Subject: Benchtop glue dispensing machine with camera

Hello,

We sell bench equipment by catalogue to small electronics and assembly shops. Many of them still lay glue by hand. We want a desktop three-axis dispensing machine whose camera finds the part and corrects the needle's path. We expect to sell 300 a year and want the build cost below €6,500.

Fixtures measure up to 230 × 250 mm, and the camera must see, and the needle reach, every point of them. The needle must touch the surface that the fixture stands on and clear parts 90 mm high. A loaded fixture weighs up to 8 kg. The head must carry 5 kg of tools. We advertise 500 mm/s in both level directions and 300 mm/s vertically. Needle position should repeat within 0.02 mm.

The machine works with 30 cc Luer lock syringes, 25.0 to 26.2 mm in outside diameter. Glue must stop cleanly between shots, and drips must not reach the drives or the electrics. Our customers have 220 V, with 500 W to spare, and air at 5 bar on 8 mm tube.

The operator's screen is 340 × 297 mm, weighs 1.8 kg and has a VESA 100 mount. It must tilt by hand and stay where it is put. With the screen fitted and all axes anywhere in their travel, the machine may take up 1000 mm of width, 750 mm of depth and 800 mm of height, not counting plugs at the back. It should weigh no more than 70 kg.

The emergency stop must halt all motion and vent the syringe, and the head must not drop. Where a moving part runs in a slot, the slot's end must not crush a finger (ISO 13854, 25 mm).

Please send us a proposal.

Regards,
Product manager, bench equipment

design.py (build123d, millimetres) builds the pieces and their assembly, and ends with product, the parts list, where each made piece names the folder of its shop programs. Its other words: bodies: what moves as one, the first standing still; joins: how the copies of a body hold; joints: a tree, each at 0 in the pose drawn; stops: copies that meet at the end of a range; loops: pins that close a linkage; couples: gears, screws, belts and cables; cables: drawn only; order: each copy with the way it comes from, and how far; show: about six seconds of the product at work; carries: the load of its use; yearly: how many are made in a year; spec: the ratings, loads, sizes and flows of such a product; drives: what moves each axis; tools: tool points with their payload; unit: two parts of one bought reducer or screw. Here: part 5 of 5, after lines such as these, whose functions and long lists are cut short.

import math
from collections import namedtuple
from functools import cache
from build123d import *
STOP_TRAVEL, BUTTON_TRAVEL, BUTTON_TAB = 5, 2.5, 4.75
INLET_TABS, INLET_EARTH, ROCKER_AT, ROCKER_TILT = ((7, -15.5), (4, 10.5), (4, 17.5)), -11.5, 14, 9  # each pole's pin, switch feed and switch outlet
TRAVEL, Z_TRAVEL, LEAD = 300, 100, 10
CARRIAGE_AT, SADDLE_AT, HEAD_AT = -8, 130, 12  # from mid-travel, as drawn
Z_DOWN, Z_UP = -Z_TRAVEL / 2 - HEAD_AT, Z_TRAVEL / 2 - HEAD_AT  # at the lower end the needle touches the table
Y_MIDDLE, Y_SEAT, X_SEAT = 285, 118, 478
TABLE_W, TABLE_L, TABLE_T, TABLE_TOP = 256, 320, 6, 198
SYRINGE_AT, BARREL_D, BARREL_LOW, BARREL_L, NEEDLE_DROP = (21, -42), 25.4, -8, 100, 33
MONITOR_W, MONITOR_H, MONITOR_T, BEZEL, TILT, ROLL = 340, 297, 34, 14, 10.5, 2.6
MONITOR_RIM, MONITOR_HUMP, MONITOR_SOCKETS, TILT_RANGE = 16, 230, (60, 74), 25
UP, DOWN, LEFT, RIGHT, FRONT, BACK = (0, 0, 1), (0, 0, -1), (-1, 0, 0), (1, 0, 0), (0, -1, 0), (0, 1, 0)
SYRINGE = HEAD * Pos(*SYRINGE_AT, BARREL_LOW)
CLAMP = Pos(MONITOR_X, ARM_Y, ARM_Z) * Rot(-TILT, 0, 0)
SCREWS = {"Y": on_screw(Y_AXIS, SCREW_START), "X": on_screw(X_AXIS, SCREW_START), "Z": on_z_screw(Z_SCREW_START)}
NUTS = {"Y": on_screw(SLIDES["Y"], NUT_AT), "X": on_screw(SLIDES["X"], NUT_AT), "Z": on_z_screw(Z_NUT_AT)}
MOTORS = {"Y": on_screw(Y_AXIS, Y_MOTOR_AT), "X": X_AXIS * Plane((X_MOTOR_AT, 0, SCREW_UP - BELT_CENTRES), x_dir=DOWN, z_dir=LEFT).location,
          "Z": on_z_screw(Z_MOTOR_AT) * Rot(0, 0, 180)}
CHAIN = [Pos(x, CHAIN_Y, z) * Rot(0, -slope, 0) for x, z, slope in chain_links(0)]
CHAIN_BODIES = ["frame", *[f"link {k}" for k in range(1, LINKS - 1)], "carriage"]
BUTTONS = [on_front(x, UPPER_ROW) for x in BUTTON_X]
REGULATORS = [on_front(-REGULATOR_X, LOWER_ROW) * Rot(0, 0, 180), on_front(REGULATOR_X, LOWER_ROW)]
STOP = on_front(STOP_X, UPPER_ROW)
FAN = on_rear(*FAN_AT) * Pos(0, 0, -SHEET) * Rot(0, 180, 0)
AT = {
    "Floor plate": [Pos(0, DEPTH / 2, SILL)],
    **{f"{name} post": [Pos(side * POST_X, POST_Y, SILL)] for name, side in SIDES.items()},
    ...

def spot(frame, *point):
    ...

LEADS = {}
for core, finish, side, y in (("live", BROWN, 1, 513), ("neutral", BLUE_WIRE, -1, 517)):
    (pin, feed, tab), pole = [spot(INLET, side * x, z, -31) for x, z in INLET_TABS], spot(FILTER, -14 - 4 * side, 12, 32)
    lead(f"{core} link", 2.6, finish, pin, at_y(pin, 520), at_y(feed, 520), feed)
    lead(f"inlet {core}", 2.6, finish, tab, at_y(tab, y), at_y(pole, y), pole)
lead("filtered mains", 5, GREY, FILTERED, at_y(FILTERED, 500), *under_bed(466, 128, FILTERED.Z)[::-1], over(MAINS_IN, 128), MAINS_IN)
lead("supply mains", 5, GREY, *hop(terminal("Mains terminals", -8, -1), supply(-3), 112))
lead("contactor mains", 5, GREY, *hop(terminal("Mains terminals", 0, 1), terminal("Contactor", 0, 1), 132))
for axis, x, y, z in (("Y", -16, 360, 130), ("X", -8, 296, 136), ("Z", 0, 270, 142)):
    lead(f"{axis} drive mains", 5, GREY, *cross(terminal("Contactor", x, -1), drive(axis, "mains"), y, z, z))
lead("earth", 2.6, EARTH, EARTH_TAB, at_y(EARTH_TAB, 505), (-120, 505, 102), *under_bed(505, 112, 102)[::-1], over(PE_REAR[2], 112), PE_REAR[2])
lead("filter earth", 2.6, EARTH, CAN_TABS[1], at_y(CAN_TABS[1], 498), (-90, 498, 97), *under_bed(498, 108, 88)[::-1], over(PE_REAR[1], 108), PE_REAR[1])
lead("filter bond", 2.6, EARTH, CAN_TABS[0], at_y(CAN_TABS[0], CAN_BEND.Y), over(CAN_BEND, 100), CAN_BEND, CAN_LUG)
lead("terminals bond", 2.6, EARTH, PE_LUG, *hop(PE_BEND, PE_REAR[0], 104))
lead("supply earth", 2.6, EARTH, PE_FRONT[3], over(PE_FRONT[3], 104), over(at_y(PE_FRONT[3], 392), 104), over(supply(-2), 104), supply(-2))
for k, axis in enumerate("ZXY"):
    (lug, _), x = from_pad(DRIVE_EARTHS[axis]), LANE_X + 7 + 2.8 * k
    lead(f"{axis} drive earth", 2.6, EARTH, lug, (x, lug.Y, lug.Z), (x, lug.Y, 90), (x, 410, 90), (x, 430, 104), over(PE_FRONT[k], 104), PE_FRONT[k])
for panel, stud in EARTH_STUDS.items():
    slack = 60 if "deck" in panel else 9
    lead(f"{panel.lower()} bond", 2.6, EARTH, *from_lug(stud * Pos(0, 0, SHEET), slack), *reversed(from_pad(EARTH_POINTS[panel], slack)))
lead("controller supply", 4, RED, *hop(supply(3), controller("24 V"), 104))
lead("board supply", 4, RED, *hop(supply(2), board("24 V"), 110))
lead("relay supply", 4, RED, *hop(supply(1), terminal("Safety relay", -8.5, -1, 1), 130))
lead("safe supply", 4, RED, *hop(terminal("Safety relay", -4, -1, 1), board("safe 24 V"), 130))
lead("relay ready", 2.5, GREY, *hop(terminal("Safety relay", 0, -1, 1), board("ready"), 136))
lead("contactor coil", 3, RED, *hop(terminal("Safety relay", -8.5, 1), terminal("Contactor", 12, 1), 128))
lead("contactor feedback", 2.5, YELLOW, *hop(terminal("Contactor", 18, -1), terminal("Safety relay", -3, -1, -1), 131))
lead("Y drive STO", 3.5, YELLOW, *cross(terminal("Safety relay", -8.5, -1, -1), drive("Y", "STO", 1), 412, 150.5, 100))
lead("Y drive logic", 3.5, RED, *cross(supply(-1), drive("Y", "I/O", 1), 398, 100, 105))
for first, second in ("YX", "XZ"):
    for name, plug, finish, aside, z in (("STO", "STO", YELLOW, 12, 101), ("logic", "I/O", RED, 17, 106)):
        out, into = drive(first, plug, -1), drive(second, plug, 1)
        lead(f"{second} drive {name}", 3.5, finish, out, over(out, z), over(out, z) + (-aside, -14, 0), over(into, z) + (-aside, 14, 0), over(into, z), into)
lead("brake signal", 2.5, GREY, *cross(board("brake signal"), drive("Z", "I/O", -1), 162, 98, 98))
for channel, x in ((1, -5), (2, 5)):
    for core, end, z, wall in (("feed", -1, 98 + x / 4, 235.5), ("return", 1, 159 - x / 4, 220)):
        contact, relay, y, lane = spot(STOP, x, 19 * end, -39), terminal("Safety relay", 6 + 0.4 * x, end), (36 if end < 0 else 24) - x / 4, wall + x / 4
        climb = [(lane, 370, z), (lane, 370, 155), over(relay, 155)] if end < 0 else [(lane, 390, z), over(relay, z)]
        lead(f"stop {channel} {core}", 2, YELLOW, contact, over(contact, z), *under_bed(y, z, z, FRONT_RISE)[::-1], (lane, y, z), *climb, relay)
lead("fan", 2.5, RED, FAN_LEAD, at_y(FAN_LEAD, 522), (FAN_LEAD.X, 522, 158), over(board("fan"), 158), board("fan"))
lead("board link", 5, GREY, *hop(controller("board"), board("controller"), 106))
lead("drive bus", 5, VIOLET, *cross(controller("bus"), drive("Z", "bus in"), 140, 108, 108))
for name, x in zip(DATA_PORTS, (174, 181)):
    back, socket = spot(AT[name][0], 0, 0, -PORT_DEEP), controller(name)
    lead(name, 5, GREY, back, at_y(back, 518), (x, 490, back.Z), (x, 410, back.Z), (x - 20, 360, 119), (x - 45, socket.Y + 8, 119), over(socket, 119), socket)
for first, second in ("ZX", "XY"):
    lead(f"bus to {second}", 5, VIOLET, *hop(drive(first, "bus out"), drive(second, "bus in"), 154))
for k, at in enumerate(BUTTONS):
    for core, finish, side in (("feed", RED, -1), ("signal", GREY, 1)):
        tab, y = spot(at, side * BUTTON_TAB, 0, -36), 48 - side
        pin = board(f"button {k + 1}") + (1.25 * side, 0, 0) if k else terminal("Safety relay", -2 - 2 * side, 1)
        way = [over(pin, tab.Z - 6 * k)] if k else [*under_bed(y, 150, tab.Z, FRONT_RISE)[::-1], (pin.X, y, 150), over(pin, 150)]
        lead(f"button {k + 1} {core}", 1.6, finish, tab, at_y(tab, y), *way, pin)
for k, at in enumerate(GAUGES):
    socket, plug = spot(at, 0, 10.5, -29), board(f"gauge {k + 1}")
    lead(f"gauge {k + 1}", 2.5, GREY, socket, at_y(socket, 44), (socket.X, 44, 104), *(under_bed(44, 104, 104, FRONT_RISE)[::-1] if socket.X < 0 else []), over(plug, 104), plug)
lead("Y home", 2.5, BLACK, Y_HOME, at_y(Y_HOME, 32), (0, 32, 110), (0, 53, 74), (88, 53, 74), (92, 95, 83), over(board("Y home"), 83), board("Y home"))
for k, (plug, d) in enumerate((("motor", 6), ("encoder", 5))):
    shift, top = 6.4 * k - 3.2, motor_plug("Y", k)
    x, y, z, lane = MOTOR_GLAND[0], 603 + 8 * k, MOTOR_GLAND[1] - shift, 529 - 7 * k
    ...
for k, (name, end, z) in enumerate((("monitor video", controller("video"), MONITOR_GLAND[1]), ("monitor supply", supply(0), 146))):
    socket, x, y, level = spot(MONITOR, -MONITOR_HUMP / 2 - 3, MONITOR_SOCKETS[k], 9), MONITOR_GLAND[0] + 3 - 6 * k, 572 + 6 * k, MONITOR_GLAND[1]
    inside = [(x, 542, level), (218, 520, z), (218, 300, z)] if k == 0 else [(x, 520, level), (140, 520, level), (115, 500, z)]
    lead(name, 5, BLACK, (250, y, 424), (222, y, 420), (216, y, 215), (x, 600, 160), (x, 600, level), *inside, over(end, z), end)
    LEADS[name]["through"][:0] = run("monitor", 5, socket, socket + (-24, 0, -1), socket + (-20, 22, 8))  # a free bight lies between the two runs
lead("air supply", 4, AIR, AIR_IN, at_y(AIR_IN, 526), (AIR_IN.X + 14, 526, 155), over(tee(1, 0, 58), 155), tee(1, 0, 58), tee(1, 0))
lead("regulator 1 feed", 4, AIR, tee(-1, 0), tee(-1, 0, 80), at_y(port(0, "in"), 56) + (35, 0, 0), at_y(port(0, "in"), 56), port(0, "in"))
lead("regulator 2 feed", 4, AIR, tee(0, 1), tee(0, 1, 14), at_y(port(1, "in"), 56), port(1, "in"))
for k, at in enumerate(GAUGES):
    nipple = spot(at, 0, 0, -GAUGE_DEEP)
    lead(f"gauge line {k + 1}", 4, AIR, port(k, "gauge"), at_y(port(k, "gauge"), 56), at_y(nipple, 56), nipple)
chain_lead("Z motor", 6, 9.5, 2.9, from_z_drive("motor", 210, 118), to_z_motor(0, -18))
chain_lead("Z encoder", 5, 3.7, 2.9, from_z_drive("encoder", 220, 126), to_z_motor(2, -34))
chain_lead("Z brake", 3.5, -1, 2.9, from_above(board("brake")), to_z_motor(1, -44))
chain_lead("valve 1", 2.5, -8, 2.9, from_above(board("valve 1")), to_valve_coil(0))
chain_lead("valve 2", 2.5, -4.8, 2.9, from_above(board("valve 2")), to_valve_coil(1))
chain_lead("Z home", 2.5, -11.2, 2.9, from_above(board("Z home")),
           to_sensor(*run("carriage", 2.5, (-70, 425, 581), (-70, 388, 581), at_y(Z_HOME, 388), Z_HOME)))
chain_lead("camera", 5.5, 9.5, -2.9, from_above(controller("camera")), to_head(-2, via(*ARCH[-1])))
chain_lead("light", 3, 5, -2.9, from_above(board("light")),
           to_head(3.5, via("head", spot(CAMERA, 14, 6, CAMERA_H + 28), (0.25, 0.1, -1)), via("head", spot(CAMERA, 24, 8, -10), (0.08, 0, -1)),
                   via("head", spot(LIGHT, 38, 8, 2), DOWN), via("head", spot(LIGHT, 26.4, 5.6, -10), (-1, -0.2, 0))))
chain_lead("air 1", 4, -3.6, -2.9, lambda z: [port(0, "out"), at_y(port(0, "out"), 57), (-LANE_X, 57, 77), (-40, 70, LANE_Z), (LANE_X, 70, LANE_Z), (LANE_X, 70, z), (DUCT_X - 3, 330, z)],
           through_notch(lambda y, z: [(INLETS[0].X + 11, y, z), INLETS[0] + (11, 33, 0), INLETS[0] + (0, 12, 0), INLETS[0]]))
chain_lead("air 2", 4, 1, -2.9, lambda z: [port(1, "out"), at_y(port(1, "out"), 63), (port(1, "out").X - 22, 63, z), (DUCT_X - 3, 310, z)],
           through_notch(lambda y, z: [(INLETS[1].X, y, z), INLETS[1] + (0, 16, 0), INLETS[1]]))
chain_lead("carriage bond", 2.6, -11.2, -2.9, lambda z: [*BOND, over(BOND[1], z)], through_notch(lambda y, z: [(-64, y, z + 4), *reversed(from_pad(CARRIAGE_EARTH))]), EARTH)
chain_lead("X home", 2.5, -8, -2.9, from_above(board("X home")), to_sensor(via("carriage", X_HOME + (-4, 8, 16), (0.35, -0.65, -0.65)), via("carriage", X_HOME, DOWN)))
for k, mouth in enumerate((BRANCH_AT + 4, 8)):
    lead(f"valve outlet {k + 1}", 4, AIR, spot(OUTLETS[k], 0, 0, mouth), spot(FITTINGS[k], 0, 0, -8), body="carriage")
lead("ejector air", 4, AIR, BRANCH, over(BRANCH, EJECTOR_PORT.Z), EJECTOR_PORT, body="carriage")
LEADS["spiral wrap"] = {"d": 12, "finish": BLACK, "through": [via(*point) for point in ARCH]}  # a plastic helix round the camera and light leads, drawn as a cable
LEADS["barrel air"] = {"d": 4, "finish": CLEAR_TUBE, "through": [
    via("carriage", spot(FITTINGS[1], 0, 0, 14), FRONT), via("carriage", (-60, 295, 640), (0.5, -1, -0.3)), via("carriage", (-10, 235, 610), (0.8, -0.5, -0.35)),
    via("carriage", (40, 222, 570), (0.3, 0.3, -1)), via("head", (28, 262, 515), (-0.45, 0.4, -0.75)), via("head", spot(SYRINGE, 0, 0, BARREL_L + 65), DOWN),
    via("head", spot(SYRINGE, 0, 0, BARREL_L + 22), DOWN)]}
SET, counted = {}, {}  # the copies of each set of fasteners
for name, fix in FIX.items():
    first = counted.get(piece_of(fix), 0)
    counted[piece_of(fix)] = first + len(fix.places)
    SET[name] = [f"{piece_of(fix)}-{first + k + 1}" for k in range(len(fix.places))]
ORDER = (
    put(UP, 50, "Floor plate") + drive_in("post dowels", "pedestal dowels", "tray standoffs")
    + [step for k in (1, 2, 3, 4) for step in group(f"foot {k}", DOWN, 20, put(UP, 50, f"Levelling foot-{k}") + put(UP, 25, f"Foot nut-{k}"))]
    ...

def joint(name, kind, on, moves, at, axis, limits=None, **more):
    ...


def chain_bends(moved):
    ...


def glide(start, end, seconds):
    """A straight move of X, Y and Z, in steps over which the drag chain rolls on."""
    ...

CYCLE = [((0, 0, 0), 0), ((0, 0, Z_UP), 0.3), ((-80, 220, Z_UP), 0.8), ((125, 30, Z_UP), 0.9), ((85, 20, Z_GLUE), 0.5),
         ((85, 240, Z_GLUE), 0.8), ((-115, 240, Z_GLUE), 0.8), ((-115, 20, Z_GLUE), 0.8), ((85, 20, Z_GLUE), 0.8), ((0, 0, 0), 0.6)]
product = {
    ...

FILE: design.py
    "joints": [
        joint("X", "slide", "frame", "carriage", NUTS["X"], RIGHT, (-TRAVEL / 2 - CARRIAGE_AT, TRAVEL / 2 - CARRIAGE_AT)),
        joint("Y", "slide", "frame", "table", NUTS["Y"], BACK, (SADDLE_AT - TRAVEL / 2, SADDLE_AT + TRAVEL / 2)),
        joint("Z", "slide", "carriage", "head", NUTS["Z"], UP, (Z_DOWN, Z_UP)),
        joint("X screw", "hinge", "frame", "X screw", SCREWS["X"], RIGHT),
        joint("X rotor", "hinge", "frame", "X rotor", MOTORS["X"], RIGHT),
        joint("Y screw", "hinge", "frame", "Y screw", SCREWS["Y"], BACK),
        joint("Z screw", "hinge", "carriage", "Z screw", SCREWS["Z"], UP),
        joint("monitor tilt", "hinge", "frame", "monitor", CLAMP, LEFT, (-TILT, TILT_RANGE - TILT), holds_by=["Tilt liner-3", "Arm tube-1"]),
        joint("emergency stop", "slide", "frame", "stop head", STOP, BACK, (0, STOP_TRAVEL)),  # it latches in and is freed by a twist
        joint("mains switch", "hinge", "frame", "rocker", AT["Mains rocker"][0], UP, (0, 2 * ROCKER_TILT)),
        joint("fan", "hinge", "frame", "fan", FAN, BACK),
        *[joint(f"button {k}", "slide", "frame", f"button {k}", at, BACK, (0, BUTTON_TRAVEL)) for k, at in enumerate(BUTTONS, 1)],
        # a knob has some five turns and is pushed in to lock
        *[joint(f"pressure {k}", "hinge", "frame", f"knob {k}", at, BACK, holds_by=[f"Regulator knob-{k}", f"Regulator body-{k}"]) for k, at in enumerate(REGULATORS, 1)],
        *[joint(f"chain {k}", "hinge", CHAIN_BODIES[k - 1], CHAIN_BODIES[k], CHAIN[k], FRONT, (round(-2 - bend, 1), round(32 - bend, 1)), limp=True)
          for k, bend in chain_bends(0).items()],
    ],
    "stops": [{"joint": "monitor tilt", "at": end - TILT, "between": ["Tilt cap-1", *SET["tilt stop"]]} for end in (0, TILT_RANGE)],
    "loops": [{"between": CHAIN_BODIES[-2:], "at": list(CHAIN[-1].position), "axis": list(BACK)}],
    "couples": [
        {"follows": "Y screw", "drive": "Y", "ratio": -360 / LEAD, "between": ["Ball screw-1", "Ball nut-1"], "unit": True},
        {"follows": "X screw", "drive": "X", "ratio": -360 / LEAD, "between": ["Ball screw-2", "Ball nut-2"], "unit": True},
        {"follows": "X rotor", "drive": "X screw", "between": ["Motor pulley-1", "Screw pulley-1"], "belt": "Timing belt-1"},
        {"follows": "Z screw", "drive": "Z", "ratio": -360 / LEAD, "between": ["Z ball screw-1", "Z ball nut-1"], "unit": True},
    ],
    # Thrust = torque x 2 pi x 0.9 / lead; the belt passes on 97%; the peak is three times the rating; 3000 rpm gives 500 mm/s, and the controller holds Z to 300.
    "drives": [
        {"joint": "X", "by": ["Servo stator-2", "Servo rotor-2"], "rated": 350, "peak": 1050, "speed": 500},
        {"joint": "Y", "by": ["Servo stator-1", "Servo rotor-1"], "rated": 360, "peak": 1080, "speed": 500},
        {"joint": "Z", "by": ["Z servo stator-1", "Z servo rotor-1"], "rated": 180, "peak": 540, "speed": 300, "brake": True},
    ],
    "tools": [{"on": "Tool plate-1", "at": list(spot(SYRINGE, 0, 0, -NEEDLE_DROP)), "payload_kg": 5},
              {"on": "Table-1", "at": [0, Y_MIDDLE - SADDLE_AT, TABLE_TOP], "payload_kg": 8}],
    "carries": [{"on": ["Table-1"], "newtons": 80}],
    # Rails
    #   220 V, 2.3 A: inlet with T 5 A fuse and two-pole switch > 6 A filter > terminals > 24 V supply and contactor.
    #   Earth, 1.5 mm2: inlet > earth terminals > a wire each to the three drives (and through them the motors), the filter, the supply and the floor plate.
    #     The floor plate has a second bond from the filter, and passes earth on to the carriage, both decks and the four panels of the base.
    #   220 V switched, 9 A contactor: the three servo drives ("X, Y, Z drive mains").
    #   24 V, 4.5 A supply, 3.4 A drawn: controller, monitor, the drives' logic ("X, Y, Z drive logic"), safety relay and interface board (light, fan, gauges, sensors).
    #   Safe 24 V, 0.7 A, from the safety relay's third contact: contactor coil, and behind a 1 A fuse on the board the brake and both valves.
    # Loads and inputs
    #   X and Y motor (1.6 A, 4.8 A peak), Z motor (1.1 A, 3.3 A peak), on 0.75 mm2, and encoders: their own drive, by "X motor", "X encoder" and so on. Drives: controller, by "drive bus".
    #   Z brake, valves, ring light: the board's four MOSFETs, by "Z brake", "valve 1", "valve 2", "light". Fan: board, by "fan".
    #   The brake's MOSFET is switched by the Z drive's own brake output ("brake signal"), so the brake closes whenever that drive stops holding.
    #   Home sensors, buttons 2 to 4, pressure switches: board, by "X home", "button 2 signal", "gauge 1" and so on, and on to the controller by "board link".
    #   Camera: the controller's PoE port, by "camera". Monitor: "monitor video" and "monitor supply".
    #   Mouse, keyboard or memory stick, and network, for teaching and loading jobs: the rear panel's sockets, by "USB port" and "LAN port".
    #   Emergency stop: both channels of the safety relay. Two of its contacts open both STO channels of each drive (four cores, "X, Y, Z drive STO"),
    #     which then shorts its motor's windings; the third opens the contactor, applies the brake and vents the syringe.
    #   Button 1 resets that relay, but only while the contactor's mirror contact is closed ("contactor feedback"); its signal contact tells the controller ("relay ready"), and only button 4 starts a cycle.
    # Air, 0.5 MPa: filter > tee > two regulators with their gauges
    #   Regulator 2, the dispensing pressure > valve 2 > barrel. At rest valve 2 joins the barrel to the ejector's suction port.
    #   Regulator 1, 0.35 to 0.5 MPa > valve 1 > ejector, and a self-sealing outlet for a dispensing valve's pilot air. With valve 1 off the barrel vents through the ejector.
    "cables": list(LEADS.values()),
    "order": ORDER,
    "show": [{"move": {"button 4": BUTTON_TRAVEL}, "seconds": 0.1}, {"move": {"button 4": 0}, "seconds": 0.1}, {"light": True, "seconds": 0.1}]
    + [step for (start, _), (end, seconds) in zip(CYCLE, CYCLE[1:]) for step in glide(start, end, seconds)],
    "spec": {"grams": 55000, "volts": 220, "watts": 500, "mates": [["VESA plate-1", "VESA 100"]],
             "flows": [{"of": "glue", "bar": 5, "in": list(spot(SYRINGE, 0, 0, 30)), "out": list(spot(SYRINGE, 0, 0, 1 - NEEDLE_DROP)), "bore": 0.8}]},
}
